**Background**

Maintenance contractors strip old coating and rust from the outer walls of oil storage tanks before repainting. Today this is done from scaffolding or baskets with hand-held nozzles, which is slow, dusty and dangerous. We need a shot-blasting robot for tank walls, run by one operator. Our buyers are integrators who fit each machine to one customer's tanks, so it has to adapt to different rims without rework.

**Goals**

- Blast steel shell to Sa 2½ (ISO 8501-1), in strips at least 450 mm wide.
- Serve walls up to 20 m high, leaving at most 2 m at top and at bottom for hand work.
- Run the full height in 3 minutes and step to the next strip in 20 seconds.
- Keep shot and dust in, even if the dust collector fails during blasting.
- Radio control. The stop function is to reach PL d (ISO 13849-1). Loss of radio or power must leave everything safe, and the machine must be recoverable without power.

**Constraints**

- About 20 machines a year, middle price class.
- Total mass without shot: 2 t at most.
- Handrail 1,100 mm high with toe board, all within 150 mm of the shell's outer face. It stays in place.
- Roofs are flat or conical up to 1:12. On the roof the machine may take 2.1 m along the rim and reach 1.4 m inward from the shell.
- The roof's centre has an anchor; the site supplies 2 t slings with thimbles under 40 mm wide.
- Supply: 380 V three-phase, 19 kW, from 32 A five-pole IEC 60309 sockets.
- The site's collector stands on the ground, draws 0.3 m³/s through a 150 mm hose and can hold 3 kPa of suction at the blasted surface. Hanging hose and cable weigh 55 kg.
- Outdoor use, IP54. Tanks are emptied and gas-free.

The designer's answer:

**What has to hang on the wall**

Sa 2½ at a useful pace needs a few hundred kilograms of shot a minute. I take 260 kg/min at about 60 m/s. A head that throws this and catches it again comes to about 715 kg. With 50 kg of shot and 55 kg of hose and cable, 820 kg hangs on the wall. I rate the hoist at 1,100 kg.

**Rope from the rim, not magnets**

A magnetic crawler would have to hold 820 kg by friction. At a coefficient of 0.5 that takes 16 kN of magnet pull before any margin, and magnets collect steel shot. So the head hangs on rope from a trolley on the rim. The winch draws it up one strip, the trolley steps 520 mm, and the next strip follows.

The trolley straddles the handrail. Its lower frame clears the roof by 1,300 mm, 200 over the rail; the inner knee braces come within about 80 mm of a rail that stands 150 mm inside the shell's face. Two outer legs run down outside the shell and four inner legs stand on the driven base.

**Keeping the trolley from tipping**

On a cone only the inner wheel of each axle bears, 939 mm inside the shell, while the rope falls 515 outside it. The rated load tips with 10.8 kN × 1.454 m = 15.7 kN m. A counterweight at the 1.4 m limit has a lever of only 0.46 m and would weigh 3.5 t, well over the whole mass limit.

Two site slings therefore pull from the roof's centre at 1,350 mm height, against guide rollers on the shell 350 mm below the roof. Over that 1.7 m the load asks 9.2 kN. With the trolley's own overhang I estimate 15 kN in all, which one 2 t sling holds alone. Each sling lies on a load pin, and nothing runs unless both pins feel their pull. At each site the anchor is first tested at 2 t. The trolley stays on the crane until both slings are tight, and hangs on it again before they are slackened.

If both slings go, skids land on the roof and rollers catch behind the toe board, whose strength has to be checked at each site. I estimate up to 28 kN on each lower guide roller when this happens suddenly. At the leg's knee brace that is 28 kN × 1.10 m = 31 kN m. A 100 mm square tube with 4 mm wall would see about 650 MPa. With 10 mm wall it sees about 315, and I estimate 337 with corner radii and axial load. S355 would leave a margin of 1.05 where cranes need 1.1 even for rare loads, so the outer legs are S460, which costs more to weld: 460 / 337 = 1.36. The knee braces, of S355 with about 290 MPa, are then the tightest members of the frame, at 1.22. A guide roller's two bearings, at 14.6 kN static each, have less to spare: 29.2 kN against 28. Past that rating they dent rather than break, so the lower guide rollers are renewed after such a jolt. The 28 kN is twice the resting load and leaves out the 10 mm fall onto the skids. That fall has to be worked out before release, and bearings, braces or legs strengthened if they then fall short.

For different rims, the curb rollers' arms slide in 45 mm steps and rings set the roller height. The guide forks move in 35 mm steps.

**One rope, two drums**

One 10 mm rope runs from one drum, through a lug on the head, round two sheaves beneath it and up to the other drum. Two separate ropes would tilt the head whenever the drums wound unequally; this one evens itself out. Each fall carries 5.4 kN of a 63 kN breaking load. The sheaves reach 231 mm below the head's frame and would land first, so its four posts run on 280 mm below it as feet and end in landing plates.

- Needed at the drums: 1,100 kg × 9.81 × 0.1145 m = 1,240 N m.
- Given: 3 kW at 1,430 rpm is 20 N m; × 59 × 2 × 0.87 = 2,050 N m, at 8.7 m/min.
- Chain: 1,240 N m on a 121.5 mm pitch radius pulls 10.2 kN, of 106 kN.
- Drum shaft: 100 mm C45, about 74 MPa in bending at a key seat.

The motor brake gives 50 × 118 = 5,900 N m at the drums. An overspeed brake on the drum shaft holds the load if the chain fails.

**Stepping along the rim**

At 3% rolling resistance, 2,085 kg on 160 mm wheels asks 49 N m at the axles, and the guide rollers under 15 kN another 36. The 0.75 kW gearmotor could give far more, so its inverter limits it to the 400 N m that two bevel gearboxes bear. Speed is 1,420 / 87 / 3 × 0.503 m = 2.7 m/min. When one wheel carries half the weight, the turning 35 mm axle bends at about 155 MPa, at the wheel's keyway. That calls for quenched and tempered 42CrMo4.

**Throwing the shot and getting it back**

Without recovery, 50 kg of shot lasts 12 seconds, so the loop closes inside the head. A 300 mm wheel on a 15 kW motor has a tip speed of 46 m/s and takes 4.33 kg/s × 46² = 9.2 kW. It throws upward at 60° to the wall, so the rebound climbs a lined corridor, is turned down by a curved liner and drops through a screen into a hopper above the wheel. Air crosses that curtain and carries the dust away.

A nozzle under the hopper meters the feed, and a gate opens and shuts it. A spring shuts the gate in 0.1 s when power goes.

**Staying on the wall**

The jet's push is 4.33 × 60 × cos 30° = 225 N, or 360 N if the shot rebounds at 60% of its speed. Suction of 3 kPa on the 0.56 × 0.375 m mouth gives 630 N. Flared rubber lips seal the sides and bottom, and a brush lets air in at the top. Four ball units roll on the wall in any direction.

If suction fails, I estimate 0.4 s until the last shot has left. At 360 N on 765 kg the head moves 38 mm in that time; the lips follow for 40. It then swings on at 0.19 m/s, and the seal opens.

**Made twenty times a year**

Twenty a year pays for no dies.

- Frames: sawn S355 and S235 tube, the outer legs S460, MAG welded. Most of the trolley is 100 mm square tube with straight or single-mitre cuts.
- Housing, hopper, boxes and covers: laser-cut sheet and plate, bent where needed, with parallel bend lines and separate welded ends.
- Wear surfaces: mostly bolted 450 HB plates; the wheel's blades are O1 tool steel at 60 HRC.
- Shafts, hubs and acetal guide rollers: turned or milled from bar.
- Rubber lips: two simple moulds, one for the sides and one for the bottom.

Gearmotors, bearings, chains, brakes, travel wheels and, but for a small circuit board in each control box, the electrics are bought. Gearbox and hanger holes are drilled after the base is welded, and shims take up the rest.

**Power and control**

The blast motor takes 28 A and the trolley 10 A, too much for one 32 A socket, so trolley and head have their own leads and control boxes. The head's hose and lead hang from an eye near the ropes' plane, so they hardly tilt it. Cables pass through glands and are clipped along the frames.

Any stop, or loss of radio, drops both safety relays: motors stop, brakes grip, the gate shuts. With no supply, the hoist brake's hand lever lowers the head against a centrifugal brake.

**Building and servicing**

The trolley is welded and painted, then gets its axles and travel drive, rollers, winch and box. The blast unit is built separately and slides into the head frame from behind; covers close last. Wheel and feed cage lift out once the feed hose is off. Corridor liners come out through the mouth, and the screen draws out sideways.

**Check against the brief**

- Sa 2½: to be tested.
- Strip 450 mm: 544 mm clear between side liners, stepped at 520. The blast pattern is to be tested.
- 20 m wall: met; it needs 17.2 m of the hoist's 20 m.
- Hand work: met, about 1.5 m at the top and 1.3 m at the bottom.
- Full height: met, 2 minutes. Next strip: met, 12 seconds for the trolley; I estimate up to 4 more until the head has followed.
- Shot and dust kept in: not met if suction fails, otherwise to be tested. If suction fails the lips have only 2 mm in hand, and none once the hopper is nearly empty, when the lighter head moves 40 mm. At the foot of a 20 m wall the rope's lean presses the head on with about 21 N, while I estimate 25 N to lay the lips back, so suction must help.
- PL d, safe loss of radio or power, recovery: provided for, to be tested; the handheld transmitter is still to be chosen. PL d then has to be calculated for the whole stop chain.
- Mass: about 1,700 kg estimated, to be weighed.
- Handrail and toe board: met; about 80 mm to the nearest brace. A toe board that reaches the full 150 mm just touches the curb roller, until the guide forks are drawn in by one 35 mm step.
- Roof slope and different rims: met without rework, up to 1:12. With the curb rollers at their outermost, 70 mm from the shell, the roof lies 869 / 12 = 72 mm lower there than under the inner wheels; six 12 mm rings take up 72. Whether the roof bears about 10 kN under one wheel must be checked at each site.
- Roof space: met, 1.85 m along the rim and 1.22 m inward.
- Anchor and slings: met for the slings, 15 kN estimated on 2 t slings with 40 mm between the eyes; the anchor's strength is still to be proved, at 2 t at each site.
- Supply: met in work, about 10.5 kW at the shafts, 9.2 for blasting and 1.3 for lifting; even at 80% efficiency that draws 13 kW of the 19. All nameplates together are 18.75 kW of shaft power, so full output at once would draw more than 19 kW.
- Collector: met for the hose, which fits the head's 150 mm pipe. That the brush passes 0.3 m³/s at 3 kPa isn't shown; its open area has to be worked out, then tested.
- IP54: the filters, motors, gate actuator, load pins and sensors are ordered to it or better. The supply inlets and their leads' couplers are IP67, as the common IP44 would fall short. The finished boxes are to be tested. For outdoor use, the wind that the hanging head can stand is still to be calculated.
- Price class: not costed; parts and labour at 20 a year have to be priced before release.

Weak spots: a single rope carries the head. The trolley can't stand without its slings. The upper guide rollers work only where the shell rises above the roof.

**To do next**

The model that follows has neither of these yet. Item 1 holds up its release, item 2 the start at each site.

1. Magnets beside the ball units that hold the head on without suction, against 360 N of jet and 25 N of lips. Their gap, and how to keep them free of shot, have to be worked out. Dust may still leave through the brush; that is to be tested with the collector off.
2. A fence keeps everyone out from under the hanging head; its distance has to be worked out.

design.py (build123d, millimetres) builds the pieces and their assembly, and ends with product, the parts list, where each made piece names the folder of its shop programs. Its other words: bodies: what moves as one, the first standing still; joins: how the copies of a body hold; joints: a tree, each at 0 in the pose drawn; couples: gears, screws, belts and cables; rolls: how it runs on the floor; cables: drawn only; order: each copy with the way it comes from, and how far; show: about six seconds of the product at work; stands: false if it is held, hung or bolted down; mounted: what a wall, door or bench holds; along: threaded on before the wire is fixed; carries: the load of its use; yearly: how many are made in a year; spec: the ratings, loads, sizes and flows of such a product; drives: what moves each axis; tools: tool points with their payload; unit: two parts of one bought reducer or screw. Part 1 of 6:

FILE: design.py
"""Rope-hung shot-blasting robot for tank walls.

A trolley rides the rim of the tank and carries a twin-drum winch. The blast head hangs on one
rope, which runs from one drum, under the head, and up to the other drum.
x = 0 is the outer face of the shell, +x points to the tank's centre, y runs along the rim.
"""
from collections import namedtuple
from math import acos, asin, atan2, copysign, cos, degrees, hypot, pi, radians, sin, tan

from build123d import *


X, Y, Z = Vector(1, 0, 0), Vector(0, 1, 0), Vector(0, 0, 1)
SIDES = (-1, 1)

# ---------------------------------------------------------------- sizes: trolley frame (z from the roof)
TUBE, TUBE_WALL, SIDE_WALL = 100, 3, 4
LEG_WALL, LEG_CORNER = 10, 15  # the outer legs are hot-finished tube to EN 10210
FRONT_X, REAR_X, BAY_X, SIDE_Y = -650, 1085, 575, 750  # centre lines of the legs; an axle set has 5.6 to spare at each base rail
UPPER_Z, LOWER_Z, BASE_Z = 1650, 1350, 130  # centre lines of the three frames
MID_X, POST_PITCH = (FRONT_X + REAR_X) / 2, 455
INNER_W = 2 * SIDE_Y - TUBE
BED_TUBE_X, BOX_TUBE_X = (-330, 170), (BAY_X, BAY_X + 320)
BRACE_L, BRACE_ANGLE = 590, 52
BEAM_H, BEAM_WALL = 180, 4
ARM_Z, ARM_END_X, CAP_T = (-350, 150), -270, 3
HOLDER_W, HOLDER_L, HOLDER_WALL, HOLDER_X = 120, 230, 5, -325
CHEEK_T, CHEEK_W, CHEEK_PITCH, CHEEK_FIRST, CHEEK_HOLES = 10, 90, 35, 175, 6  # a row of holes sets the roller's reach
GUIDE_BOLT_AT = (CHEEK_FIRST + CHEEK_PITCH, CHEEK_FIRST + 4 * CHEEK_PITCH)
HOLDER_SLEEVE_D, HOLDER_SLEEVE_WALL = 30, 6
GUIDE_Y = SIDE_Y + TUBE / 2 + HOLDER_W / 2
PLATFORM_T, PLATFORM_FRONT = 8, 720
TETHER_Y, TETHER_GAP = 400, 40  # a tether's thimble lies on a load pin between two eyes
EYE_T, EYE_R, EYE_REACH, EYE_BASE = 8, 34, 50, (-42, 42)
FORK_W, FRAME_EARTH_Y = TETHER_GAP + 2 * EYE_T, 215
LOAD_PIN_L, LOAD_PIN_PLUG, LOAD_PIN_FLAT = FORK_W + 1, 36, 9.5  # its nut doesn't squeeze the eyes; it measures square to the flat on its head
PIN_KEEPER, PIN_KEEPER_PITCH = (52, 22, 5), 34  # lies against that flat, and 3 over the shank's end
RIVET_NUT_D, RIVET_NUT_L = 9, 14  # M6, for the mounts, resistor and earths on the tubes
FAIRLEAD_Y, FAIRLEAD_Z, FAIRLEAD_T, FAIRLEAD_SCREW_X, FAIRLEAD_PITCH = 385, 1336, 15, -570, 150

# ---------------------------------------------------------------- sizes: rollers
ROLLER_D, ROLLER_W, RING_L, PIN_D = 125, 80, 10, 25
BALL_D, BALL_W, BALL_RING_D = 52, 18, 33.6  # double-row bearing 4205
ROLLER_SEAT_D, ROLLER_BORE = BALL_D - 0.1, 46  # the shoulders shut the roller in between its bearings, hot or cold
SPACER_D, SPACER_BORE, SPACER_L = 32, 25.25, ROLLER_W - 2 * BALL_W
ROLLER_X = -ROLLER_D / 2
ROLLER_PIN_L = ROLLER_W + 2 * RING_L + 2 * CHEEK_T

# ---------------------------------------------------------------- sizes: curb rollers, with their skids
CURB_X, CURB_PITCH, CURB_HOLES = 205, 45, 4  # the arm's row of holes sets the roller 70 to 205 from the shell, behind a toe board or a wide curb
CURB_ARM, CURB_ARM_WALL, CURB_ARM_L = 90, 5, 280  # it slides in its holder
CURB_HOLDER_L, CURB_HOLDER_WALL, CURB_PIN_X, CURB_PIN_HOLE = 255, 4, 310, 25.25
CURB_HOLDER_X = BAY_X - (TUBE + CURB_HOLDER_L) / 2
BOSS_L, BOSS_H, BOSS_TOP = 70, 126, BASE_Z + TUBE / 2
TRACK_D, TRACK_BORE, TRACK_W, TRACK_CORE_D = 110, 50, 32, 76  # yoke track roller NUTR 50110
SKID_D, SKID_T, SKID_EDGE = 70, 12, 4
SETTING_D, SETTING_T, SETTING_RINGS, RINGS_UNDER = 66, 12, 6, 4
CURB_STACK = TRACK_W + SETTING_RINGS * SETTING_T + BOSS_H
CURB_Z = BOSS_TOP - BOSS_H - RINGS_UNDER * SETTING_T - TRACK_W  # of the roller's underside
CURB_SPINDLE_L, CURB_THREAD, CURB_DRILL, CURB_CAP_T = CURB_STACK - 2, 30, 38, 8  # it ends under the cap, so the bolt clamps the stack

# ---------------------------------------------------------------- sizes: winch
Pillow = namedtuple("Pillow", "bore height length holes width foot ring_d ring_l ring_back slot screw")
UCP220 = Pillow(100, 115, 380, 305, 95, 40, 128, 108, 42, 30, 12)
UCP207 = Pillow(35, 47.6, 167, 127, 48, 18, 47, 42.9, 17.5, 17, 8)
PAD_T, PAD_W, PAD_L = 30, 80, 390
DRUM_X, DRUM_Z = -400, UPPER_Z + TUBE / 2 + PAD_T + UCP220.height
SHAFT_D, SHAFT_L, SHAFT_CHAMFER, SHAFT_PLAY = UCP220.bore, 1636, 1, 0.06
FLANGE_D, FLANGE_T, FLANGE_Y = 350, 10, (215, 645)
BARREL_D, BARREL_WALL, BARREL_L = 219, 6, FLANGE_Y[1] - FLANGE_Y[0] - FLANGE_T
HUB_D, HUB_PILOT, HUB_L, HUB_SCREW_Z = 150, 140, 80, 26
ROPE_D, ROPE_Y = 10, 495
ROPE_R = (BARREL_D + ROPE_D) / 2
ROPE_X = DRUM_X - ROPE_R
COIL_TURNS = round((ROPE_Y + ROPE_D / 2 - FLANGE_Y[0] - FLANGE_T / 2) / ROPE_D)
CLAMP_ANGLE, CLAMP_L, CLAMP_W, CLAMP_T, CLAMP_PITCH = 60, 50, 56, 16, 34
CLAMP_GROOVE = 0.85 * ROPE_D  # squeezes the rope; over three turns stay on the drum at full descent
BRAKE_D, BRAKE_L, BRAKE_Y, BRAKE_BOLT_R = 286, 150, 95, 112
TORQUE_PIN, TORQUE_T = (BED_TUBE_X[0], 1445), 10
HOOD_L, HOOD_TAIL, HOOD_SLOPE, HOOD_T = 360, 240, 40, 1.5
HOOD_SCREWS = [(angle, along) for angle in (0, -90) for along in (-45, 45)]  # round the brake, from the top
LIFT_UP, LIFT_DOWN = 2200, 17800  # the head stops 140 under the bottom beam

# Parallel keys to DIN 6885: width, height, length, depth in the shaft, the shaft's diameter.
Key = namedtuple("Key", "w h length depth shaft")
DRUM_KEY, GEAR_KEY = Key(28, 16, 70, 10, 100), Key(16, 10, 63, 6, 55)
LINE_KEY, AXLE_KEY, BLAST_KEY = Key(10, 8, 40, 5, 35), Key(10, 8, 50, 5, 35), Key(12, 8, 90, 5, 42)

# Roller chains to ISO 606 and their sprockets (hub from..to along the shaft, from the chain's plane)
Chain = namedtuple("Chain", "pitch roller inner plate_h plate_t rows")
HOIST_CHAIN, TRAVEL_CHAIN = Chain(25.4, 15.88, 17.02, 21, 6, (-15.94, 15.94)), Chain(19.05, 12.07, 11.68, 16, 3.6, (0,))
Sprocket = namedtuple("Sprocket", "chain teeth key hub_d hub screw screw_z")
DRUM_SPROCKET = Sprocket(HOIST_CHAIN, 30, DRUM_KEY, 152, (-24, 66), 12, 50)
HOIST_SPROCKET = Sprocket(HOIST_CHAIN, 15, GEAR_KEY, 87, (-45, 24), 8, -35)
TRAVEL_SPROCKET = Sprocket(TRAVEL_CHAIN, 17, GEAR_KEY, 83, (-34, 5.5), 8, -26)
LINE_SPROCKET = Sprocket(TRAVEL_CHAIN, 17, LINE_KEY, 65, (-34, 5.5), 8, -20)

# ---------------------------------------------------------------- sizes: gearmotors and travel drive
GEAR_H, GEAR_FOOT_T, GEAR_SHAFT_L, GEAR_KEY_Z = 200, 25, 80, 39
GEAR_BOLTS = [(side * 120, along) for side in SIDES for along in (-5, -255)]  # across, along the shaft
GEAR_BOX_Z, GEAR_PLUG_Z = -385, -540  # terminal box and encoder plug
CAM_SWITCH_D, CAM_SWITCH_L, CAM_SWITCH_Z = 110, 90, -645  # geared limit switch on the hoist motor's end
RELEASE_Z, RELEASE_R = -520, (110, 230)  # the hoist brake's hand lever, which points to the roof's side
BED_TOP, BED_T, BED_SPAN = 1394, 10, (-210, 240)
HOIST_AT = (-94.5, -80, BED_TOP + GEAR_H)  # the gearmotor's face; 54 links of chain
HOIST_CHAIN_Y = HOIST_AT[1] - 50
WHEEL_D, WHEEL_W, WHEEL_HUB, WHEEL_X, WHEEL_CROWN = 160, 80, 82, 109, 2.5  # on a cone roof one wheel of each axle bears all
AXLE_X, AXLE_Y, AXLE_Z, AXLE_L = (BAY_X + REAR_X) / 2, 500, WHEEL_D / 2, 390
LINE_BEARING_Y, LINE_PAD, LINE_SHIM_T = 150, (170, 50, 30), 5  # the shims are picked to bring the line shaft in line with the gearboxes
PLATFORM_TOP = AXLE_Z + UCP207.height + LINE_SHIM_T + LINE_PAD[2] + PLATFORM_T
FOOT_SHIM = (310, 55, 1.5)  # they tension the travel chain: 48 links are taut at 295.3 between centres, and have 294.6
TRAVEL_H = GEAR_H + FOOT_SHIM[2]
TRAVEL_AT = (868, -30, PLATFORM_TOP + TRAVEL_H)
TRAVEL_CHAIN_Y = TRAVEL_AT[1] - 47
AXLE_BEARING_X = WHEEL_X + WHEEL_HUB / 2 + UCP207.ring_l - UCP207.ring_back  # the inserts shut the wheels in
COUPLING_D, COUPLING_L, COUPLING_HUB, INPUT_L = 80, 114, 45, 165  # jaw coupling size 38, and the reach of a gearbox's input shaft
COUPLING_Y, COUPLING_KEY_Z = AXLE_Y - INPUT_L + COUPLING_HUB - COUPLING_L / 2, (COUPLING_L - COUPLING_HUB) / 2
LINE_L, LINE_KEY_Y = 2 * (COUPLING_Y - COUPLING_L / 2 + COUPLING_HUB), COUPLING_Y - COUPLING_KEY_Z
BEVEL, BEVEL_NECK, BEVEL_SLEEVE, BEVEL_HOLES, BEVEL_RATIO = 120, 112, WHEEL_X - WHEEL_HUB / 2, 45, 3
SHIM_T = 4  # picked to bring each bevel gearbox in line with its axle
BEVEL_TOP = PLATFORM_TOP - PLATFORM_T - SHIM_T - AXLE_Z
HANGER = (50, 30, 6, 300)  # angle: legs, wall, length
WHEEL_WELL = (WHEEL_W + 20, 90, 15)  # the platform is cut away over each tyre, and stays 10 clear of it
DRUM_KEY_Y = [*(side * y for side in SIDES for y in FLANGE_Y), HOIST_CHAIN_Y + 28, BRAKE_Y]
LINE_KEYS_Y, AXLE_KEYS = (-LINE_KEY_Y, TRAVEL_CHAIN_Y + 14, LINE_KEY_Y), (-WHEEL_X, 0, WHEEL_X)
HOIST_RUN = Vector(HOIST_AT[0] - DRUM_X, 0, HOIST_AT[2] - DRUM_Z)
TRAVEL_RUN = Vector(AXLE_X - TRAVEL_AT[0], 0, AXLE_Z - TRAVEL_AT[2])
# A guard round a gearmotor's sprocket: inside radius, the way the chain leaves, how its strands part, and from..to along y.
Guard = namedtuple("Guard", "r heading flare span")
HOIST_GUARD = Guard(84, degrees(atan2(-HOIST_RUN.Z, -HOIST_RUN.X)), 9, (-168, -83))
TRAVEL_GUARD = Guard(68, degrees(atan2(TRAVEL_RUN.Z, TRAVEL_RUN.X)), 0, (-102, -62))
GUARD_T, BAND_T, GUARD_LAND, HOIST_GUARD_L, GUARD_FOOT, GUARD_SCREW_X = 4, 2, 4, 215, (130, 30, 8), 40
SKIRT_X, SKIRT_H = (760, 916), 144  # round the lower sprocket; the roof shuts it from below
LIMIT_PITCH, LIMIT_Z, LIMIT_LEVER, LIMIT_DROOP = 20, -385, 150, 55  # it trips after 30 degrees, with 58 mm (0.4 s) left to stop in

# ---------------------------------------------------------------- sizes: control boxes (x across, y along, z from the floor)
BOX_W, BOX_H, BOX_T, RIM_W, RIM_T, LID_SKIRT = 540, 270, 2, 28, 5, 22
GASKET_T, GASKET_GAP = 4, 2.8  # foam, free and squeezed
MOUNT_H, PANEL_Z, PANEL_T, PORT_Z = 20, 7.2, 2, 90
Drive = namedtuple("Drive", "l w h")
HOIST_INVERTER, TRAVEL_INVERTER, SOFT_STARTER = Drive(230, 140, 170), Drive(180, 90, 150), Drive(170, 90, 150)
MODULES = {"Breaker": (72, 90, 75), "Control breaker": (18, 90, 75), "Contactor": (45, 85, 100), "Safety relay": (22.5, 100, 115),
           "Power supply": (40, 100, 110), "Controller": (72, 90, 60), "Receiver": (54, 90, 60)}  # wide, long, high
MODULE_GAP = 0.5
DIN_L, DIN_W, DIN_H, DIN_SCREW = 330, 35, 7.5, 150  # top-hat rail to EN 60715
BOARD_L, BOARD_W, BOARD_T, BOARD_R, BOARD_SPACER = 100, 70, 1.6, 3, 10
BOARD_HOLES = [(sx * 44, sy * 29) for sx in SIDES for sy in SIDES]
BOARD_TERMINALS = {"supply": (-30, 27), "in 1": (-7, 27), "in 2": (22, 27), "out 1": (-24, -27), "out 2": (16, -27)}
INLET_HOLE, INLET_SCREWS = 57, [(sx * 30, sy * 30) for sx in SIDES for sy in SIDES]  # IEC 60309 flange
VENT, VENT_HOLE, VENT_Z, FAN_DEPTH, VENT_SCREWS = 152, 124, 90, 58, [(sx * 68, sy * 68) for sx in SIDES for sy in SIDES]
FITTING_T, LUG_T, LUG_BARREL = 6, 1.5, 24
CLINCH = {4: (5.4, 7.9), 5: (6.4, 8.7)}  # self-clinching nuts: hole, body
CLINCH_HOLE, STANDOFF_D, EARTH_STUD_D, EARTH_PITCH = CLINCH[5][0], 4.2, 6, 30
EARTH_BESIDE = (25, -50)  # the body's own stud, from the panel's edge and its last stud
RESISTOR_L, RESISTOR_W, RESISTOR_H, RESISTOR_SCREW = 480, 96, 120, 255  # its cage, over the rim and away from the box
BUTTON_BACK, ANTENNA_STUD = 45, 14
CLIP_RISE, CLEAT_RISE, CLEAT_CABLES = 5, 9, ((722, 14), (745, 7), (762, 7))  # on the far rear leg: y, diameter
# A port is (wall, place along it): wall -1 and 1 are the walls along y, 0 is the floor at floor_x.
Cabinet = namedtuple("Cabinet", "length mounts panel_x panel_l rail board drives floor_x inlet stop key antenna big small vents earth")
TROLLEY_BOX = Cabinet(1360, (160, 560), (-200, 200), 1156, (-20, -330), (0, 430), ((HOIST_INVERTER, 0, 30), (TRAVEL_INVERTER, 0, 230)), 240,
                      (1, -330), [(1, -150)], [(1, 170)], [(-1, 240)], ((-1, 330), (0, 510)),
                      ((-1, 425), (-1, 480), (-1, 610), (0, 570), (0, 630), (-1, 380), (-1, 545), (0, -250), (0, 250), (0, -70)), (40, -540), (100, -450))
HEAD_BOX = Cabinet(400, (120, 110), (-240, 135), 336, (-182, 0), (15, 80), ((SOFT_STARTER, 15, -75),), 200,
                   (0, -35), [], [], [], ((1, -140),), ((1, -35), (1, 65), (1, 115), (1, 15), (1, 165), (1, -85), (-1, 50)), (), (-100, 20))
HEAD_EARTH_Y = -300

# ---------------------------------------------------------------- sizes: head (z from the underside of its frame)
HEAD_D, HEAD_W, HEAD_H, HEAD_GAP, HEAD_DROP = 1200, 880, 1930, 30, 4710
HEAD_X = -HEAD_GAP - HEAD_D / 2
HANG_X = -565  # through the centre of gravity of the head with its shot, so that it hangs parallel to the wall; the falls lean just enough to lay its lips on
HEAD_TUBE, RAIL_H, POST_D, HEAD_WALL = 50, 100, 80, 2.5
FEET_L, LANDING_PLATE = 280, (POST_D, 100, 6)  # the posts run on below the frame, past the sheaves
HEAD_Y, OPEN_W, OPEN_D = (HEAD_W - HEAD_TUBE) / 2, HEAD_W - 2 * HEAD_TUBE, HEAD_D - 2 * POST_D
RAIL_Z = (RAIL_H / 2, 910, 1295, HEAD_H - RAIL_H / 2)
BAYS = [(low + RAIL_H / 2, high - RAIL_H / 2) for low, high in zip(RAIL_Z, RAIL_Z[1:])]
LEDGE_Z = BAYS[2][0]
COVER_T, COVER_GAP, COVER_SUNK = 1.5, 2, 2
STRIP_W, STRIP_T, STRIP_L, STRIP_HOLES = 20, 5, 1000, (-440, 0, 440)
LONG_STRIP_L, LONG_STRIP_HOLES = 1700, (-800, -400, 0, 400, 800)
SLOT_W, SLOT_PITCH, SLOT_COUNT, SIDE_SLOT_COUNT, SIDE_SLOT_X = 18, 30, 24, 22, 170
FRONT_SLOT_L, SIDE_SLOT_L, TOP_SLOT_L = 120, 115, 85
FRONT_ROWS, TOP_ROWS = (455, 605, 755), (190, 320, 450)  # each way from the middle
LOWER_ROWS, UPPER_ROWS = (218, 398, 578, 758), (1455, 1720)
LUG, LUG_H, LUG_RISE, LUG_PITCH, LUG_HOLE, LUG_MOUTH = 70, 100, 15, 44, 12, 20
LUG_SLEEVE_D, LUG_SLEEVE_WALL, LUG_SLEEVE_L = 20, 4.5, HEAD_TUBE - HEAD_WALL
SHEAVE_R, SHEAVE_D, SHEAVE_W, SHEAVE_RIM, SHEAVE_HUB, SHEAVE_BORE, SHEAVE_Z = 100, 222, 48, 28, 70, 32, -120
GROOVE_R, GROOVE_FLANK = 5.3, 22.5
SHEAVE_Y, SHEAVE_CHEEK_R = ROPE_Y - SHEAVE_R, 105
KEEPER_D, KEEPER_AT = 14, 85  # holds a slack rope in the groove
WALL_BALL_Y, WALL_BALL_DROP, WALL_BALL_D = 260, 60, 45  # ball units, which roll up the wall and along it
BALL_UNIT_D, BALL_UNIT_H, BALL_UNIT_STUD = 70, 65, 32
RIB_X, RIB_H, RIB_T = -615, 30, 6  # bears the top cover where it works the limit switch
HEAD_BOX_X, PIPE_X, PIPE_D, PIPE_END, SPIGOT_D, SPIGOT_WALL = -780, -1075, 150, 20, 146, 6
BUTTON_X, ANTENNA_X = (HEAD_BOX_X - along for _, along in HEAD_BOX.small[4:6])  # in the far side's rail
SENSOR_DROP, SENSOR_CLIMB_X = 40, -190
HEAD_Z = FEET_L  # it stands on its feet, with the sheaves 49 clear of the ground
ROOF_Z = HEAD_Z + HEAD_DROP

# ---------------------------------------------------------------- sizes: blast core (from the wheel's centre), all
CORE_X, CORE_Z, THROW = -520, 750, 30
AIM, SPIN = Vector(cos(radians(THROW)), 0, sin(radians(THROW))), Vector(-sin(radians(THROW)), 0, cos(radians(THROW)))
BODY_W, BODY_T, WALL_T, MARGIN = 560, 4, 5, 10
MOUTH_X, MOUTH_LOW, MOUTH_HIGH, MOUTH_LIP = -HEAD_GAP - CORE_X, 125, 500, 80
INLET_S, FLOOR_H, CROWN_Z, ROOF_SLOPE, BACK_X = 330, -110, 1040, 50, -665
SCROLL_R, SCROLL_LEGS, SCROLL_BOLTS = 200, (20, 10), [(angle, y) for angle in (50, 85) for y in (-220, 0, 220)]
CORRIDOR_LINER, LINER_OVERHANG = (BODY_W - 4, 285), 30  # the last one stands over the hopper's lip, and keeps splashes in
CORRIDOR_HOLES = [(side * 220, along) for side in SIDES for along in (-108, -18)]
CHEEK_LINER, CHEEK_LINER_HOLES = (560, 155), [(side * 200, 0) for side in SIDES]
LIP_Z, WEIR_Z, CHUTE_SLOPE = 772, 736, 35  # the separator's floor is one chute; dusty shot runs from 25 degrees
WEIR, WEIR_OVERHANG, WEIR_HOLES = (BODY_W - 4, 80), 14, [(x, -14) for x in (-220, 0, 220)]  # it lies on the chute's end, and stands over the screen's rim
BAFFLE_X, BAFFLE_LEGS, BAFFLE_KINK = -395, (85, 65), 45  # the air passes its edge at 7 m/s and rises behind it at 3, which lifts dust but no shot
SPIGOT_Z, PIPE_TOP, PIPE_SCREW_DROP = (750, 975), 808, 30  # the spigot ends 60 under the roof
OUTLET_X, HOPPER_W, TROUGH_FLAT, TROUGH_H, PORT_D = -205, 280, 100, 260, 50  # the open port passes 260 kg of shot a minute
VALVE_Z = -OUTLET_X / tan(radians(THROW))  # the outlet lies on the wheel's axis
VALVE_T, VALVE_TOP_T, GATE_T, GATE_ARM, GATE_SWING, GATE_SQUARE = 6, 10, 5, 70, 60, 11
CHAMBER_D, CHAMBER_WALL, CHAMBER_H, GATE_Z = 245, 4, 66, 52  # what spills falls clear of the gate, and runs off down the spout
SPINDLE_D, SPINDLE_SLEEVE = 16, (25, 4, 42)  # the sleeve stands above the spilt shot
# Nothing touches the gate. Shot heaps up in the gap under the nozzle, spreads 9 at its slope of 25 degrees, and stops; the shut gate reaches 20.
NOZZLE_D, NOZZLE_FLANGE, NOZZLE_FLANGE_T, NOZZLE_SCREW_R, GATE_GAP = 60, 92, 5, 38, 4
VALVE_SIZE, VALVE_MID, GATE_RIM = (260, 260), 35, PORT_D / 2 + 20
VALVE_SCREWS = [(sx * 108, VALVE_MID + sy * 108) for sx in SIDES for sy in SIDES]
ACTUATOR_SCREWS, ACTUATOR_FLANGE_T = [(sx * 46, GATE_ARM) for sx in SIDES], 7
ACTUATOR_GLAND_Y, ACTUATOR_GLAND_Z = 150, (-55, -105)  # motor and end switches
TROUGH_Z = VALVE_Z + VALVE_T + CHAMBER_H + VALVE_TOP_T
SCREEN_Z, SCREEN_W, SCREEN_L, SCREEN_T, SCREEN_RIM, SCREEN_BEND = TROUGH_Z + TROUGH_H, HOPPER_W - 8, BODY_W - 2, 3, 30, 8
SCREEN_SLOT, SCREEN_PITCH, SCREEN_SLOTS, RUNNER = (44, GATE_GAP), (54, 9), (4, 59), 10  # what passes a slot passes the gate too
SCREEN_EAR, SCREEN_GRIP = (110, 60), (80, 22)
WINDOW, WINDOW_Z = (SCREEN_W + 6, SCREEN_EAR[1] + 8), SCREEN_Z + SCREEN_EAR[1] / 2 + 1  # the screen has three grains' room all round, and 35 over its rim
SCREEN_CAP, SCREEN_SCREWS = (330, 92, 3), [(side * 152, 0) for side in SIDES]
HATCH_X, HATCH, HATCH_RIM = -285, (170, 400), 30
HATCH_SCREWS = [(sx * (HATCH[0] + HATCH_RIM) / 2, sy * (HATCH[1] + HATCH_RIM) / 2) for sx in SIDES for sy in (-1, 0, 1)]
SWITCH_Y, SWITCH_NUT_H = 190, 8
ANGLE, ANGLE_X, ANGLE_HOLES = (75, 50, 6, 620), -60, (-250, 250)
ANGLE_HOLE_Y = (OPEN_W - BODY_W) / 4 - WALL_T / 2
SEAL_T, SEAL_GAP, BAR_W, BAR_T = 6, 5.2, 30, 5  # rubber, free and under its bar
SEAL_BACK, SEAL_SCREW, SEAL_TAKE_UP = 50, 28, 8  # behind the mouth's edge
# The lips are moulded, and drawn free. They flare outward, so 25 N lay them back and suction presses them on; they follow the wall
# as far as the head can lift off before the last shot has left the wheel.
SEAL_REACH, LIP_ROOT, LIP_R, LIP_FLARE = 40, 2, 10, 45
LIP_L = (HEAD_GAP + SEAL_REACH - LIP_ROOT) / cos(radians(LIP_FLARE)) - (LIP_R + SEAL_T) * tan(radians(LIP_FLARE))
LIP_EAR = LIP_L * sin(radians(LIP_FLARE))
SEAL_LONG_HOLES, SEAL_SHORT_HOLES = (-225, -75, 75, 225), (-FAIRLEAD_PITCH, 0, FAIRLEAD_PITCH)  # the short bars serve the fairleads too
MOUTH_H, MOUTH_MID = MOUTH_HIGH - MOUTH_LOW + 2 * MARGIN, (MOUTH_HIGH + MOUTH_LOW) / 2
DUCT_H, DUCT_T, DUCT_FLANGE_T, DUCT_FLANGE, FLARE = 110, 8, 10, (540, 186), 12
DUCT_END, DUCT_MOUTH = INLET_S - DUCT_FLANGE_T, 474
DUCT_BOLTS = [(y, side * 80) for y in (-240, -120, 0, 120, 240) for side in SIDES]
LINER_R, LINER_T, LINER_H, LINER_SCREWS = 160, 6, DUCT_H - 4, (60, 260)
# The liner wedges in by its flared legs alone. The wall's bow is tighter and lies further back, 5.7 clear of the liner's; a bow that is
# rolled 1 out moves the liner 5 along the duct, which the slots take.
BOW_R, LINER_SLOT, LINER_WASHER = LINER_R + LINER_T - 1.5, (17, 8), (17, 6.4, 3)
BOW_BACK = (LINER_R + LINER_T - BOW_R) / sin(radians(FLARE))
DUCT_LINER_S, DUCT_LINER_HOLES = (LINER_R + 5, DUCT_END - 10), [(250, side * 130) for side in SIDES]
PLUG_D, PLUG_R = 12, 151  # drains the housing at its lowest point
SIDE_LINER_T, SIDE_LINER_S, SIDE_LINER_H, SIDE_LINER_SCREWS = 8, 350, (-75, 95), ((400, -30), (450, 55))
LID_R, LID_T, STUD_R, CAGE_STUD_R = 206, 8, 190, 92
NECK_D, NECK_L, MOTOR_PLATE_T = 273, 61, 20
NECK_RIB_Y, NECK_RIB_TOE, NECK_RIB_SNIPE = 60, 25, 6  # the ribs meet the duct's flange midway between its bolts
DRAIN_D, DRAIN_Z, DRAIN_ANGLES = 10, 9, (170, 180, 190)  # on the low side, and too small for a finger
LABYRINTH_D, LABYRINTH_T, LABYRINTH_GAP, LABYRINTH_SCREW_R = 150, 10, 3, 66.5
FLINGER_D, FLINGER_T, FLINGER_Z = 240, 3, 26  # it passes the motor's register, and runs level with the drains
B5_D, B5_SPIGOT, B5_PCD, B5_T, MOTOR_SHAFT_L = 350, 250, 300, 18, 110  # IEC 160 B5
REGISTER_D = B5_SPIGOT + 0.15
MOTOR_H = -DUCT_H / 2 - DUCT_T - NECK_L - MOTOR_PLATE_T
BLAST_D, DISC_T, BLADE_H, BLADE_T, BLADES, EYE_D, TAB = 300, 10, 64, 10, 8, 124, (85, 125)
STAY_D, STAY_R, STAY_THREAD, STAY_DRILL = 20, 120, 16, 21
WHEEL_HUB_Z = FLINGER_Z + FLINGER_T
WHEEL_HUB_D, WHEEL_HUB_FLANGE, WHEEL_HUB_L = 80, 110, -MOTOR_H - BLADE_H / 2 - DISC_T - WHEEL_HUB_Z
DOWEL_R, DOWEL_D, DOWEL_L, DOWEL_DEPTH, DOWEL_SOCKET = 31, 8, 32, 14, 10
IMPELLER_D, IMPELLER_BORE, IMPELLER_H, IMPELLER_BASE, IMPELLER_SLOT, IMPELLER_SLOT_H, ROOT_R = 84, 60, 60, 16, 14, 34, 1
CAGE_D, CAGE_BORE, CAGE_DEPTH, CAGE_LOW, CAGE_FLANGE, CAGE_FLANGE_T, CAGE_NECK, CAGE_WINDOW = 110, 90, 62, -27, 150, 8, 48, (40, 54)
CAGE_AIM = 230  # the window leads the fan by 130 degrees, and spreads it over the mouth
CAGE_SEAT = DUCT_H / 2 + DUCT_T + LID_T
CLAW_D, CLAW_HEEL, CLAW_T = 50, 26, 8
SPOUT_D, SPOUT_WALL, SPOUT_BORE, SPOUT_LOW, SLEEVE_D, SLEEVE_H = 60, 4, 50, 290, 72, (85, 330)  # with the hose off, cage and wheel lift out
SPOUT_L = VALVE_Z / cos(radians(THROW)) - SPOUT_LOW


# ================================================================ helpers
def at(x=0, y=0, z=0, up=Z, along=None):
    """A place whose z axis is up and whose x axis is along."""
    if along is None:
        along = X if abs(Vector(up).X) < 0.9 else Y
        along = along - Vector(up) * along.dot(Vector(up))
    return Location(Plane((x, y, z), x_dir=along, z_dir=up))


def polar(r, angle):
    return r * cos(radians(angle)), r * sin(radians(angle))


def slant(s, h):
    """x and z of a point s along the throw and h along the blast wheel's axis."""
    point = AIM * s + SPIN * h
    return point.X, point.Z


def half_section(points, roots=()):
    """The face of (radius, z) points that a round piece is revolved from; roots are inside corners that get a radius."""
    with BuildSketch(Plane.XZ) as section:
        Polygon(*points, align=None)
        for root in roots:
            fillet(section.vertices().sort_by_distance((*root, 0))[0], ROOT_R)
    return section.sketch


def ring_points(bore, d, z0, z1, edge=0.5):
    r0, r1 = bore / 2, d / 2
    return [(r0 + edge, z0), (r1 - edge, z0), (r1, z0 + edge), (r1, z1 - edge), (r1 - edge, z1), (r0 + edge, z1), (r0, z1 - edge), (r0, z0 + edge)]


def ring(bore, d, z0, z1, edge=0.5):
    with BuildPart() as part:
        revolve(half_section(ring_points(bore, d, z0, z1, edge)), Axis.Z)
    return part.part


def hub_keyway_top(key):
    return key.shaft / 2 - key.depth + key.h + 0.3


def keyed_bore(key, play=0.0):
    """A hub's bore with its keyway toward +x."""
    with BuildSketch() as bore:
        Circle((key.shaft + play) / 2)
        Rectangle(hub_keyway_top(key), key.w + play, align=(Align.MIN, Align.CENTER))
    return bore.sketch


def key_seats(key, places):
    """The floors of a shaft's keyways, which face +x."""
    with BuildSketch(Plane.YZ.offset(key.shaft / 2 - key.depth)) as seats:
        with Locations(*[(0, z) for z in places]):
            SlotOverall(key.length, key.w, rotation=90)
    return seats.sketch


def drilled(place, d, depth, tap=None, tap_depth=0):
    """A blind hole from a place downward, with the drill's point, and its thread if it has one."""
    point = d / 2 / tan(radians(59))
    mouth = [(tap / 2, 0), (tap / 2, -tap_depth), (d / 2, -tap_depth)] if tap else [(d / 2, 0)]
    with BuildPart() as hole:
        revolve(half_section([(0, 0), *mouth, (d / 2, -depth), (0, -depth - point)]), Axis.Z)
    return place * hole.part


def tube(w, h, wall, length, start=0, end=0, corner=None):
    """A hollow section along x, w along y; start and end are the mitres in degrees."""
    corner = corner or 2 * wall
    with BuildPart() as part:
        with BuildSketch(Plane.YZ):
            RectangleRounded(w, h, corner)
            RectangleRounded(w - 2 * wall, h - 2 * wall, corner - wall, mode=Mode.SUBTRACT)
        extrude(amount=length / 2 + w, both=True)
        split(bisect_by=Plane((-length / 2, 0, 0), z_dir=(*polar(1, -start), 0)))
        split(bisect_by=Plane((length / 2, 0, 0), z_dir=(*polar(-1, -end), 0)))
    return part.part


def pipe(d, wall, length):
    with BuildPart() as part:
        with BuildSketch():
            Circle(d / 2)
            Circle(d / 2 - wall, mode=Mode.SUBTRACT)
        extrude(amount=length)
    return part.part


def angle_bar(w, h, wall, length, d, holes):
    """An angle along x with its heel on the axis; the holes are in the leg that lies on z = 0."""
    with BuildPart() as part:
        with BuildSketch(Plane.YZ):
            Polygon((0, 0), (w, 0), (w, wall), (wall, wall), (wall, h), (0, h), align=None)
        extrude(amount=length / 2, both=True)
        with Locations(*holes):
            Hole(d / 2)
    return part.part


def plate(length, width, t, corner=0, d=0, holes=()):
    with BuildPart() as part:
        with BuildSketch():
            RectangleRounded(length, width, corner) if corner else Rectangle(length, width)
            if holes:
                with Locations(*holes):
                    Circle(d / 2, mode=Mode.SUBTRACT)
        extrude(amount=t)
    return part.part


# A bent sheet: its underside starts at a point in the XZ plane and runs through straight legs and
# bends (degrees, + toward the metal's side; inside radius). It is width wide along y.
Fold = namedtuple("Fold", "t width start heading legs bends")


def underside_radius(t, angle, radius):
    return radius + t if angle > 0 else radius


def fold_through(t, width, corners, radii):
    runs = [Vector(b) - Vector(a) for a, b in zip(corners, corners[1:])]
    headings = [degrees(atan2(run.Y, run.X)) for run in runs]
    bends = [((b - a + 180) % 360 - 180, radius) for a, b, radius in zip(headings, headings[1:], radii)]
    setback = [0, *(underside_radius(t, *bend) * tan(radians(abs(bend[0])) / 2) for bend in bends), 0]
    return Fold(t, width, corners[0], headings[0], [run.length - setback[i] - setback[i + 1] for i, run in enumerate(runs)], bends)


def fold_legs(fold):
    """Start, direction and normal of each straight leg, in the plane of the section."""
    point, way, legs = Vector(fold.start), Vector(polar(1, fold.heading)), []
    for length, (angle, radius) in zip(fold.legs, [*fold.bends, (0, 0)]):
        normal = Z.cross(way)
        legs.append((point, way, normal))
        arm = normal * underside_radius(fold.t, angle, radius) * (1 if angle > 0 else -1)
        point, way = point + way * length + arm - arm.rotate(Axis.Z, angle), way.rotate(Axis.Z, angle)
    return legs


def fold_section(fold):
    legs = fold_legs(fold)
    with BuildSketch(Plane.XZ) as section:
        with BuildLine():
            for rise in (0, fold.t):
                for i, (point, way, normal) in enumerate(legs):
                    end = point + normal * rise + way * fold.legs[i]
                    Line(point + normal * rise, end)
                    if i < len(fold.bends):
                        TangentArc(end, legs[i + 1][0] + legs[i + 1][2] * rise, tangent=way)
            Line(legs[0][0], legs[0][0] + legs[0][2] * fold.t)
            Line(end, end - normal * fold.t)
        make_face()
    return section.sketch


def u_fold(t, width, radius, heading, flare, legs):
    """A strip rolled about the origin, whose legs run off along heading and part by flare each."""
    start = Vector(polar(radius + t, heading + 90 + flare)) + Vector(polar(legs[0], heading + flare))
    return Fold(t, width, (start.X, start.Y), heading + 180 + flare, legs, [(180 - 2 * flare, radius)])


def on_leg(fold, leg, along, y=0):
    """A place on the underside of a leg, with z pointing out of the metal."""
    point, way, normal = fold_legs(fold)[leg]
    spot = point + way * along
    return at(spot.X, y, spot.Y, up=Vector(-normal.X, 0, -normal.Y), along=Y)


def folded(fold):
    with BuildPart() as part:
        extrude(fold_section(fold), amount=fold.width / 2, both=True)
    return part.part


# ================================================================ trolley frame
def make_side_rail():
    return tube(TUBE, TUBE, SIDE_WALL, REAR_X - FRONT_X, 45, -45)


def make_end_rail():
    return tube(TUBE, TUBE, TUBE_WALL, 2 * SIDE_Y, 45, -45)


def make_base_rail():
    return tube(TUBE, TUBE, TUBE_WALL, REAR_X - BAY_X, 45, -45)


def make_bed_tube():
    with BuildPart() as part:
        add(tube(TUBE, TUBE, TUBE_WALL, INNER_W))
        with Locations(*[at(side * RESISTOR_SCREW, -TUBE / 2, up=-Y) for side in SIDES]):
            Hole(RIVET_NUT_D / 2, 10)  # for the braking resistor; on the other tube, vents
    return part.part


def make_box_tube():
    with BuildPart() as part:
        add(tube(TUBE, TUBE, TUBE_WALL, INNER_W))
        with Locations(*[(side * TROLLEY_BOX.mounts[1], 0, TUBE / 2) for side in SIDES]):
            Hole(RIVET_NUT_D / 2, 10)  # for the rubber mounts
        with Locations(at(FRAME_EARTH_Y, -TUBE / 2, up=-Y)):
            Hole(RIVET_NUT_D / 2, 10)  # for the frame's earth; on the other tube, a vent
    return part.part


POST_L = UPPER_Z - LOWER_Z - TUBE
LEG_TOP = LOWER_Z - TUBE / 2
OUTER_LEG_L, INNER_LEG_L = LEG_TOP - ARM_Z[0] - BEAM_H / 2, LEG_TOP - BASE_Z - TUBE / 2
LOWER_ARM_L, UPPER_ARM_L = ARM_END_X - FRONT_X, ARM_END_X - FRONT_X - TUBE / 2


def make_post():
    return tube(TUBE, TUBE, TUBE_WALL, POST_L)


def make_outer_leg():
    return tube(TUBE, TUBE, LEG_WALL, OUTER_LEG_L, corner=LEG_CORNER)


def make_inner_leg():
    return tube(TUBE, TUBE, TUBE_WALL, INNER_LEG_L)


def make_knee_brace():
    return tube(TUBE, TUBE, TUBE_WALL, BRACE_L, BRACE_ANGLE, BRACE_ANGLE - 90)


def make_bottom_beam():
    with BuildPart() as part:
        add(tube(TUBE, BEAM_H, BEAM_WALL, 2 * SIDE_Y, 45, -45))
        with Locations(*[at(side * LIMIT_PITCH / 2, TUBE / 2, LIMIT_Z - ARM_Z[0], up=Y) for side in SIDES]):
            Hole(2, 10)  # M4 for the limit switch
    return part.part


def make_lower_arm():
    return tube(TUBE, BEAM_H, BEAM_WALL, LOWER_ARM_L, 45)


def make_upper_arm():
    return tube(TUBE, BEAM_H, BEAM_WALL, UPPER_ARM_L)


def make_arm_cap():
    return plate(TUBE - BEAM_WALL, BEAM_H - BEAM_WALL, CAP_T, 6, 6, [(0, -70)])  # the hole vents and drains the arm


def make_roller_holder():
    with BuildPart() as part:
        add(tube(HOLDER_W, TUBE, HOLDER_WALL, HOLDER_L))
        with Locations(*[(ROLLER_X - x - HOLDER_X, 0) for x in GUIDE_BOLT_AT]):
            Hole(HOLDER_SLEEVE_D / 2)
    return part.part


def make_holder_sleeve():
    """Takes a guide bolt's clamping force through the hollow holder."""
    return pipe(HOLDER_SLEEVE_D, HOLDER_SLEEVE_WALL, TUBE)


def make_holder_cap():
    return plate(HOLDER_W - HOLDER_WALL, TUBE - HOLDER_WALL, CAP_T, 8)


def make_guide_cheek():
    """Carries the roller's pin at its origin; a pair holds it in double shear."""
    with BuildPart() as part:
        with BuildSketch() as outline:
            Rectangle(CHEEK_FIRST + (CHEEK_HOLES - 1) * CHEEK_PITCH + 25, CHEEK_W, align=(Align.MAX, Align.CENTER))
            fillet(outline.vertices().group_by(Axis.X)[0], 6)
            Circle(CHEEK_W / 2)
            Circle(SPACER_BORE / 2, mode=Mode.SUBTRACT)
            with Locations(*[(-CHEEK_FIRST - i * CHEEK_PITCH, 0) for i in range(CHEEK_HOLES)]):
                Circle(17.5 / 2, mode=Mode.SUBTRACT)
        extrude(amount=CHEEK_T)
    return part.part


PLATFORM_W = REAR_X - TUBE / 2 - PLATFORM_FRONT
PLATFORM_X = PLATFORM_FRONT + PLATFORM_W / 2
BEVEL_SCREWS = [(AXLE_X + sx * BEVEL_HOLES, side * AXLE_Y + sy * BEVEL_HOLES) for side in SIDES for sx in SIDES for sy in SIDES]
TRAVEL_BOLTS = [(TRAVEL_AT[0] + across, TRAVEL_AT[1] - along) for across, along in GEAR_BOLTS]
HOIST_BOLTS = [(HOIST_AT[0] + across, HOIST_AT[1] - along) for across, along in GEAR_BOLTS]
BED_X, BED_Y = sum(BED_TUBE_X) / 2, sum(y for _, y in HOIST_BOLTS) / 4
TRAVEL_DRIFT = TRAVEL_RUN.X / -TRAVEL_RUN.Z  # of the chain, along x for each mm down
HOIST_FOOT = (HOIST_AT[0], HOIST_GUARD.span[0] - GUARD_T - GUARD_FOOT[1] / 2)
TRAVEL_FOOT = (TRAVEL_AT[0] + TRAVEL_DRIFT * TRAVEL_H, TRAVEL_GUARD.span[0] - GUARD_T - GUARD_FOOT[1] / 2)


def make_platform():
    with BuildPart() as part:
        with BuildSketch():
            Rectangle(PLATFORM_W, INNER_W)
            with Locations(*[(AXLE_X + side * WHEEL_X - PLATFORM_X, s * AXLE_Y) for side in SIDES for s in SIDES]):
                RectangleRounded(*WHEEL_WELL, mode=Mode.SUBTRACT)
            with Locations(*[(x - PLATFORM_X, y) for x, y in TRAVEL_BOLTS]):
                Circle(17.5 / 2, mode=Mode.SUBTRACT)
            with Locations((TRAVEL_FOOT[0] - PLATFORM_X, TRAVEL_CHAIN_Y)):
                RectangleRounded(134, 28, 3, mode=Mode.SUBTRACT)  # the chain's way down
            with Locations(*[(TRAVEL_FOOT[0] + side * GUARD_SCREW_X - PLATFORM_X, TRAVEL_FOOT[1]) for side in SIDES]):
                Circle(3, mode=Mode.SUBTRACT)  # M6 for the guard
        extrude(amount=PLATFORM_T)
        with Locations(*[(x - PLATFORM_X, y, PLATFORM_T) for x, y in BEVEL_SCREWS]):
            CounterSinkHole(4.5, 9, counter_sink_angle=90)
    return part.part


def make_hoist_bed():
    with BuildPart() as part:
        with BuildSketch():
            with Locations((0, sum(BED_SPAN) / 2 - BED_Y)):
                Rectangle(BED_TUBE_X[1] - BED_TUBE_X[0] - TUBE, BED_SPAN[1] - BED_SPAN[0])
            with Locations(*[(HOIST_FOOT[0] + side * GUARD_SCREW_X - BED_X, HOIST_FOOT[1] - BED_Y) for side in SIDES]):
                Circle(3, mode=Mode.SUBTRACT)  # M6 for the guard
            with Locations(*[(x - BED_X, y - BED_Y) for x, y in HOIST_BOLTS]):
                SlotOverall(42, 17.5, mode=Mode.SUBTRACT)  # the gearmotor slides to tension its chain
            RectangleRounded(140, 240, 30, mode=Mode.SUBTRACT)
        extrude(amount=BED_T)
    return part.part


def make_bearing_pad():
    return plate(PAD_L, PAD_W, PAD_T, 0, 24, [(side * UCP220.holes / 2, 0) for side in SIDES])  # M24 for a UCP220


def make_bearing_hanger():
    """Its holes and the platform's for the gearboxes are drilled from one jig, once the base is welded."""
    reach = REAR_X - TUBE / 2 - AXLE_X - AXLE_BEARING_X
    return angle_bar(*HANGER, 15.5, [(side * UCP207.holes / 2, reach) for side in SIDES])  # for a UCP207


def make_gearbox_shim():
    return plate(BEVEL - 8, BEVEL - 8, SHIM_T, 6, 9, [(sx * BEVEL_HOLES, sy * BEVEL_HOLES) for sx in SIDES for sy in SIDES])


LINE_BOLTS = [(side * UCP207.holes / 2, 0) for side in SIDES]


def make_line_pad():
    return plate(*LINE_PAD, 0, 14, LINE_BOLTS)  # M14 for a UCP207


def make_bearing_shim():
    return plate(*LINE_PAD[:2], LINE_SHIM_T, 6, 15.5, LINE_BOLTS)


FOOT_MID = sum(along for _, along in GEAR_BOLTS) / 4


def make_foot_shim():
    return plate(*FOOT_SHIM, 14, 18, [(along - FOOT_MID, 0) for _, along in GEAR_BOLTS[:2]])


def eye_plate(base, reach, radius, d, t):
    """A lug that is welded on along base (two x at y = -reach), with its hole at the origin."""
    touch = [polar(radius, degrees(atan2(-reach, x)) + side * degrees(acos(radius / hypot(x, reach)))) for side, x in zip(SIDES, base)]
    with BuildPart() as part:
        with BuildSketch():
            Polygon((base[0], -reach), (base[1], -reach), touch[1], touch[0], align=None)
            Circle(radius)
            Circle(d / 2, mode=Mode.SUBTRACT)
        extrude(amount=t)
    return part.part


def make_hose_eye():
    return eye_plate(EYE_BASE, EYE_REACH, EYE_R, 26, EYE_T)


PIN_KEEPER_Y = -LOAD_PIN_FLAT - PIN_KEEPER[1] / 2
PIN_KEEPER_SCREWS = [(side * PIN_KEEPER_PITCH / 2, 0) for side in SIDES]


def make_tether_eye():
    """A pair is reamed in line after welding, 25 H7 for the load pin."""
    with BuildPart() as part:
        add(eye_plate(EYE_BASE, EYE_REACH, EYE_R, PIN_D, EYE_T))
        with Locations(*[(x, PIN_KEEPER_Y) for x, _ in PIN_KEEPER_SCREWS]):
            Hole(3)  # M6 for the keeper
    return part.part


def make_pin_keeper():
    """Keeps the load pin in its eyes, with its measuring direction on the tether's line."""
    return plate(*PIN_KEEPER, 3, 6.6, PIN_KEEPER_SCREWS)


def make_torque_lug():
    return eye_plate((-38, 38), TORQUE_PIN[1] - LOWER_Z - TUBE / 2, 32, 22, 8)


def make_fairlead_shelf():
    holes = [(FAIRLEAD_SCREW_X - FRONT_X - TUBE / 2 - 25, i * FAIRLEAD_PITCH) for i in (-1, 0, 1)]
    return plate(50, 340, 6, 0, 5, holes)


def make_fairlead():
    """Keeps a fall of the rope in its plane while it travels along the drum."""
    with BuildPart() as part:
        with BuildSketch():
            with Locations((-22, 0)):
                RectangleRounded(100, 380, 6)
            SlotOverall(330, ROPE_D + 1, rotation=90, mode=Mode.SUBTRACT)
            with Locations(*[(FAIRLEAD_SCREW_X - ROPE_X, i * FAIRLEAD_PITCH) for i in (-1, 0, 1)]):
                Circle(2.75, mode=Mode.SUBTRACT)
        extrude(amount=FAIRLEAD_T)
    return part.part


# ================================================================ rollers
ROLLER_EDGE = 3


def make_roller():
    half, seat, r = ROLLER_W / 2, ROLLER_SEAT_D / 2, ROLLER_D / 2
    upper = [(r, half - ROLLER_EDGE), (r - ROLLER_EDGE, half), (seat + 1, half), (seat, half - 1), (seat, half - BALL_W), (ROLLER_BORE / 2, half - BALL_W)]
    with BuildPart() as part:
        revolve(half_section(upper + [(x, -z) for x, z in reversed(upper)]), Axis.Z)
    return part.part

def make_roller_spacer():
    return ring(SPACER_BORE, SPACER_D, 0, SPACER_L)


def make_distance_ring():
    """Faced at assembly to suit the fork that it stands in."""
    return ring(SPACER_BORE, SPACER_D, 0, RING_L)


def make_roller_bearing_inner():
    return ring(PIN_D, BALL_RING_D, 0, BALL_W, 0.3)


def make_roller_bearing_outer():
    return ring(BALL_RING_D + 0.1, BALL_D, 0, BALL_W, 0.6)


# ================================================================ curb rollers
def curb_tube(size, wall, length, holes):
    with BuildPart() as part:
        add(tube(size, size, wall, length))
        with Locations(*[at(x, up=Y) for x in holes]):
            Hole(CURB_PIN_HOLE / 2)
    return part.part


CURB_ARM_X = CURB_X + (BOSS_L + CURB_ARM_L) / 2


def make_curb_holder():
    return curb_tube(TUBE, CURB_HOLDER_WALL, CURB_HOLDER_L, [CURB_PIN_X - CURB_HOLDER_X])


def make_curb_arm():
    return curb_tube(CURB_ARM, CURB_ARM_WALL, CURB_ARM_L, [CURB_PIN_X - CURB_ARM_X + i * CURB_PITCH for i in range(CURB_HOLES)])


def make_curb_boss():
    """Bored after welding, 50 H7 for the spindle."""
    with BuildPart() as part:
        Box(BOSS_L, TUBE, BOSS_H, align=(Align.CENTER, Align.CENTER, Align.MIN))
        Hole(TRACK_BORE / 2)
    return part.part


def make_curb_spindle():
    """Its head is the skid, which lands on the roof if the trolley tips."""
    r, skid, top = (TRACK_BORE - SHAFT_PLAY) / 2, SKID_D / 2, CURB_SPINDLE_L
    with BuildPart() as part:
        revolve(half_section([(0, -SKID_T), (skid - SKID_EDGE, -SKID_T), (skid, SKID_EDGE - SKID_T), (skid, 0), (r, 0), (r, top - 1), (r - 1, top), (0, top)], [(r, 0)]), Axis.Z)
        add(drilled(at(z=top), 14, CURB_DRILL, 16, CURB_THREAD), mode=Mode.SUBTRACT)
    return part.part


def make_setting_ring():
    return ring(TRACK_BORE + 0.25, SETTING_D, 0, SETTING_T)


def make_spindle_cap():
    return disc(SETTING_D, 17.5, CURB_CAP_T)


def make_curb_roller():
    r, half, bore = TRACK_D / 2, TRACK_W / 2 - 1, TRACK_CORE_D / 2 + 0.05
    upper = [(r, half - 1), (r - 1, half), (bore, half), (bore, 10.1), (45.05, 10.1)]
    with BuildPart() as part:
        revolve(half_section(upper + [(x, -z) for x, z in reversed(upper)]), Axis.Z)
    return part.part


def make_curb_roller_core():
    """The track roller's inner ring, with its side rings and its rollers drawn as one"""
    r, half, bore = TRACK_CORE_D / 2, TRACK_W / 2, TRACK_BORE / 2
    upper = [(45, 10), (r, 10), (r, half), (bore + ROOT_R, half), (bore, half - ROOT_R)]
    with BuildPart() as part:
        revolve(half_section(upper + [(x, -z) for x, z in reversed(upper)]), Axis.Z)
    return part.part


# ================================================================ winch
def keyed_shaft(key, length, places, play=0):
    with BuildPart() as part:
        Cylinder((key.shaft - play) / 2, length)
        chamfer(part.edges().filter_by(GeomType.CIRCLE), SHAFT_CHAMFER)
        extrude(key_seats(key, places), amount=key.depth, mode=Mode.SUBTRACT)
    return part.part


def make_drum_shaft():
    return keyed_shaft(DRUM_KEY, SHAFT_L, DRUM_KEY_Y, SHAFT_PLAY)


def make_drum_hub():
    bore, half = SHAFT_D / 2, HUB_L / 2
    with BuildPart() as part:
        revolve(half_section([(bore + 1, -half), (HUB_PILOT / 2 - 1, -half), (HUB_PILOT / 2, 1 - half), (HUB_PILOT / 2, FLANGE_T / 2), (HUB_D / 2, FLANGE_T / 2),
                              (HUB_D / 2, half - 1), (HUB_D / 2 - 1, half), (bore + 1, half), (bore, half - 1), (bore, 1 - half)]), Axis.Z)
        extrude(keyed_bore(DRUM_KEY), amount=half, both=True, mode=Mode.SUBTRACT)
        with Locations(at(HUB_D / 2, 0, HUB_SCREW_Z, up=X)):
            Hole(6, 22)  # M12 set screw over the key
    return part.part


def make_outer_flange():
    with BuildPart() as part:
        with BuildSketch():
            Circle(FLANGE_D / 2)
            Circle(HUB_PILOT / 2 + 0.25, mode=Mode.SUBTRACT)
        extrude(amount=FLANGE_T / 2, both=True)
    return part.part


def make_inner_flange():
    """The rope's end passes the slot and is clamped behind it."""
    with BuildPart() as part:
        add(make_outer_flange())
        with BuildSketch():
            SlotArc(Edge.make_circle(ROPE_R + 2, start_angle=-20, end_angle=20), 14)
            with Locations(*[polar(ROPE_R + side * CLAMP_PITCH / 2, CLAMP_ANGLE) for side in SIDES]):
                Circle(4)  # M8
        extrude(amount=FLANGE_T, both=True, mode=Mode.SUBTRACT)
    return part.part


def make_drum_barrel():
    return pipe(BARREL_D, BARREL_WALL, BARREL_L)


def make_rope_clamp():
    with BuildPart() as part:
        Box(CLAMP_W, CLAMP_L, CLAMP_T, align=(Align.CENTER, Align.CENTER, Align.MIN))
        with BuildSketch(Plane.XZ):
            SlotOverall(2 * CLAMP_GROOVE, ROPE_D, rotation=90)
        extrude(amount=CLAMP_L, both=True, mode=Mode.SUBTRACT)
        with Locations(*[(side * CLAMP_PITCH / 2, 0) for side in SIDES]):
            Hole(4.5)
    return part.part


def make_rope_coil():
    """The turns of rope that lie on one drum, drawn as rings whose number stays the same"""
    with BuildPart() as part:
        with BuildSketch(Plane.XZ):
            with BuildLine():
                Polyline((ROPE_R, 0), (BARREL_D / 2, 0), (BARREL_D / 2, COIL_TURNS * ROPE_D), (ROPE_R, COIL_TURNS * ROPE_D))
                for z in range(0, COIL_TURNS * ROPE_D, ROPE_D):
                    ThreePointArc((ROPE_R, z), (ROPE_R + ROPE_D / 2 - 1, z + ROPE_D / 2), (ROPE_R, z + ROPE_D))
            make_face()
        revolve(axis=Axis.Z)
    return part.part


TORQUE_REACH = (TORQUE_PIN[1] - DRUM_Z, TORQUE_PIN[0] - DRUM_X)  # x is up, as on the drum's shaft
BRAKE_BOLTS = [polar(BRAKE_BOLT_R, 45 + 90 * i) for i in range(4)]
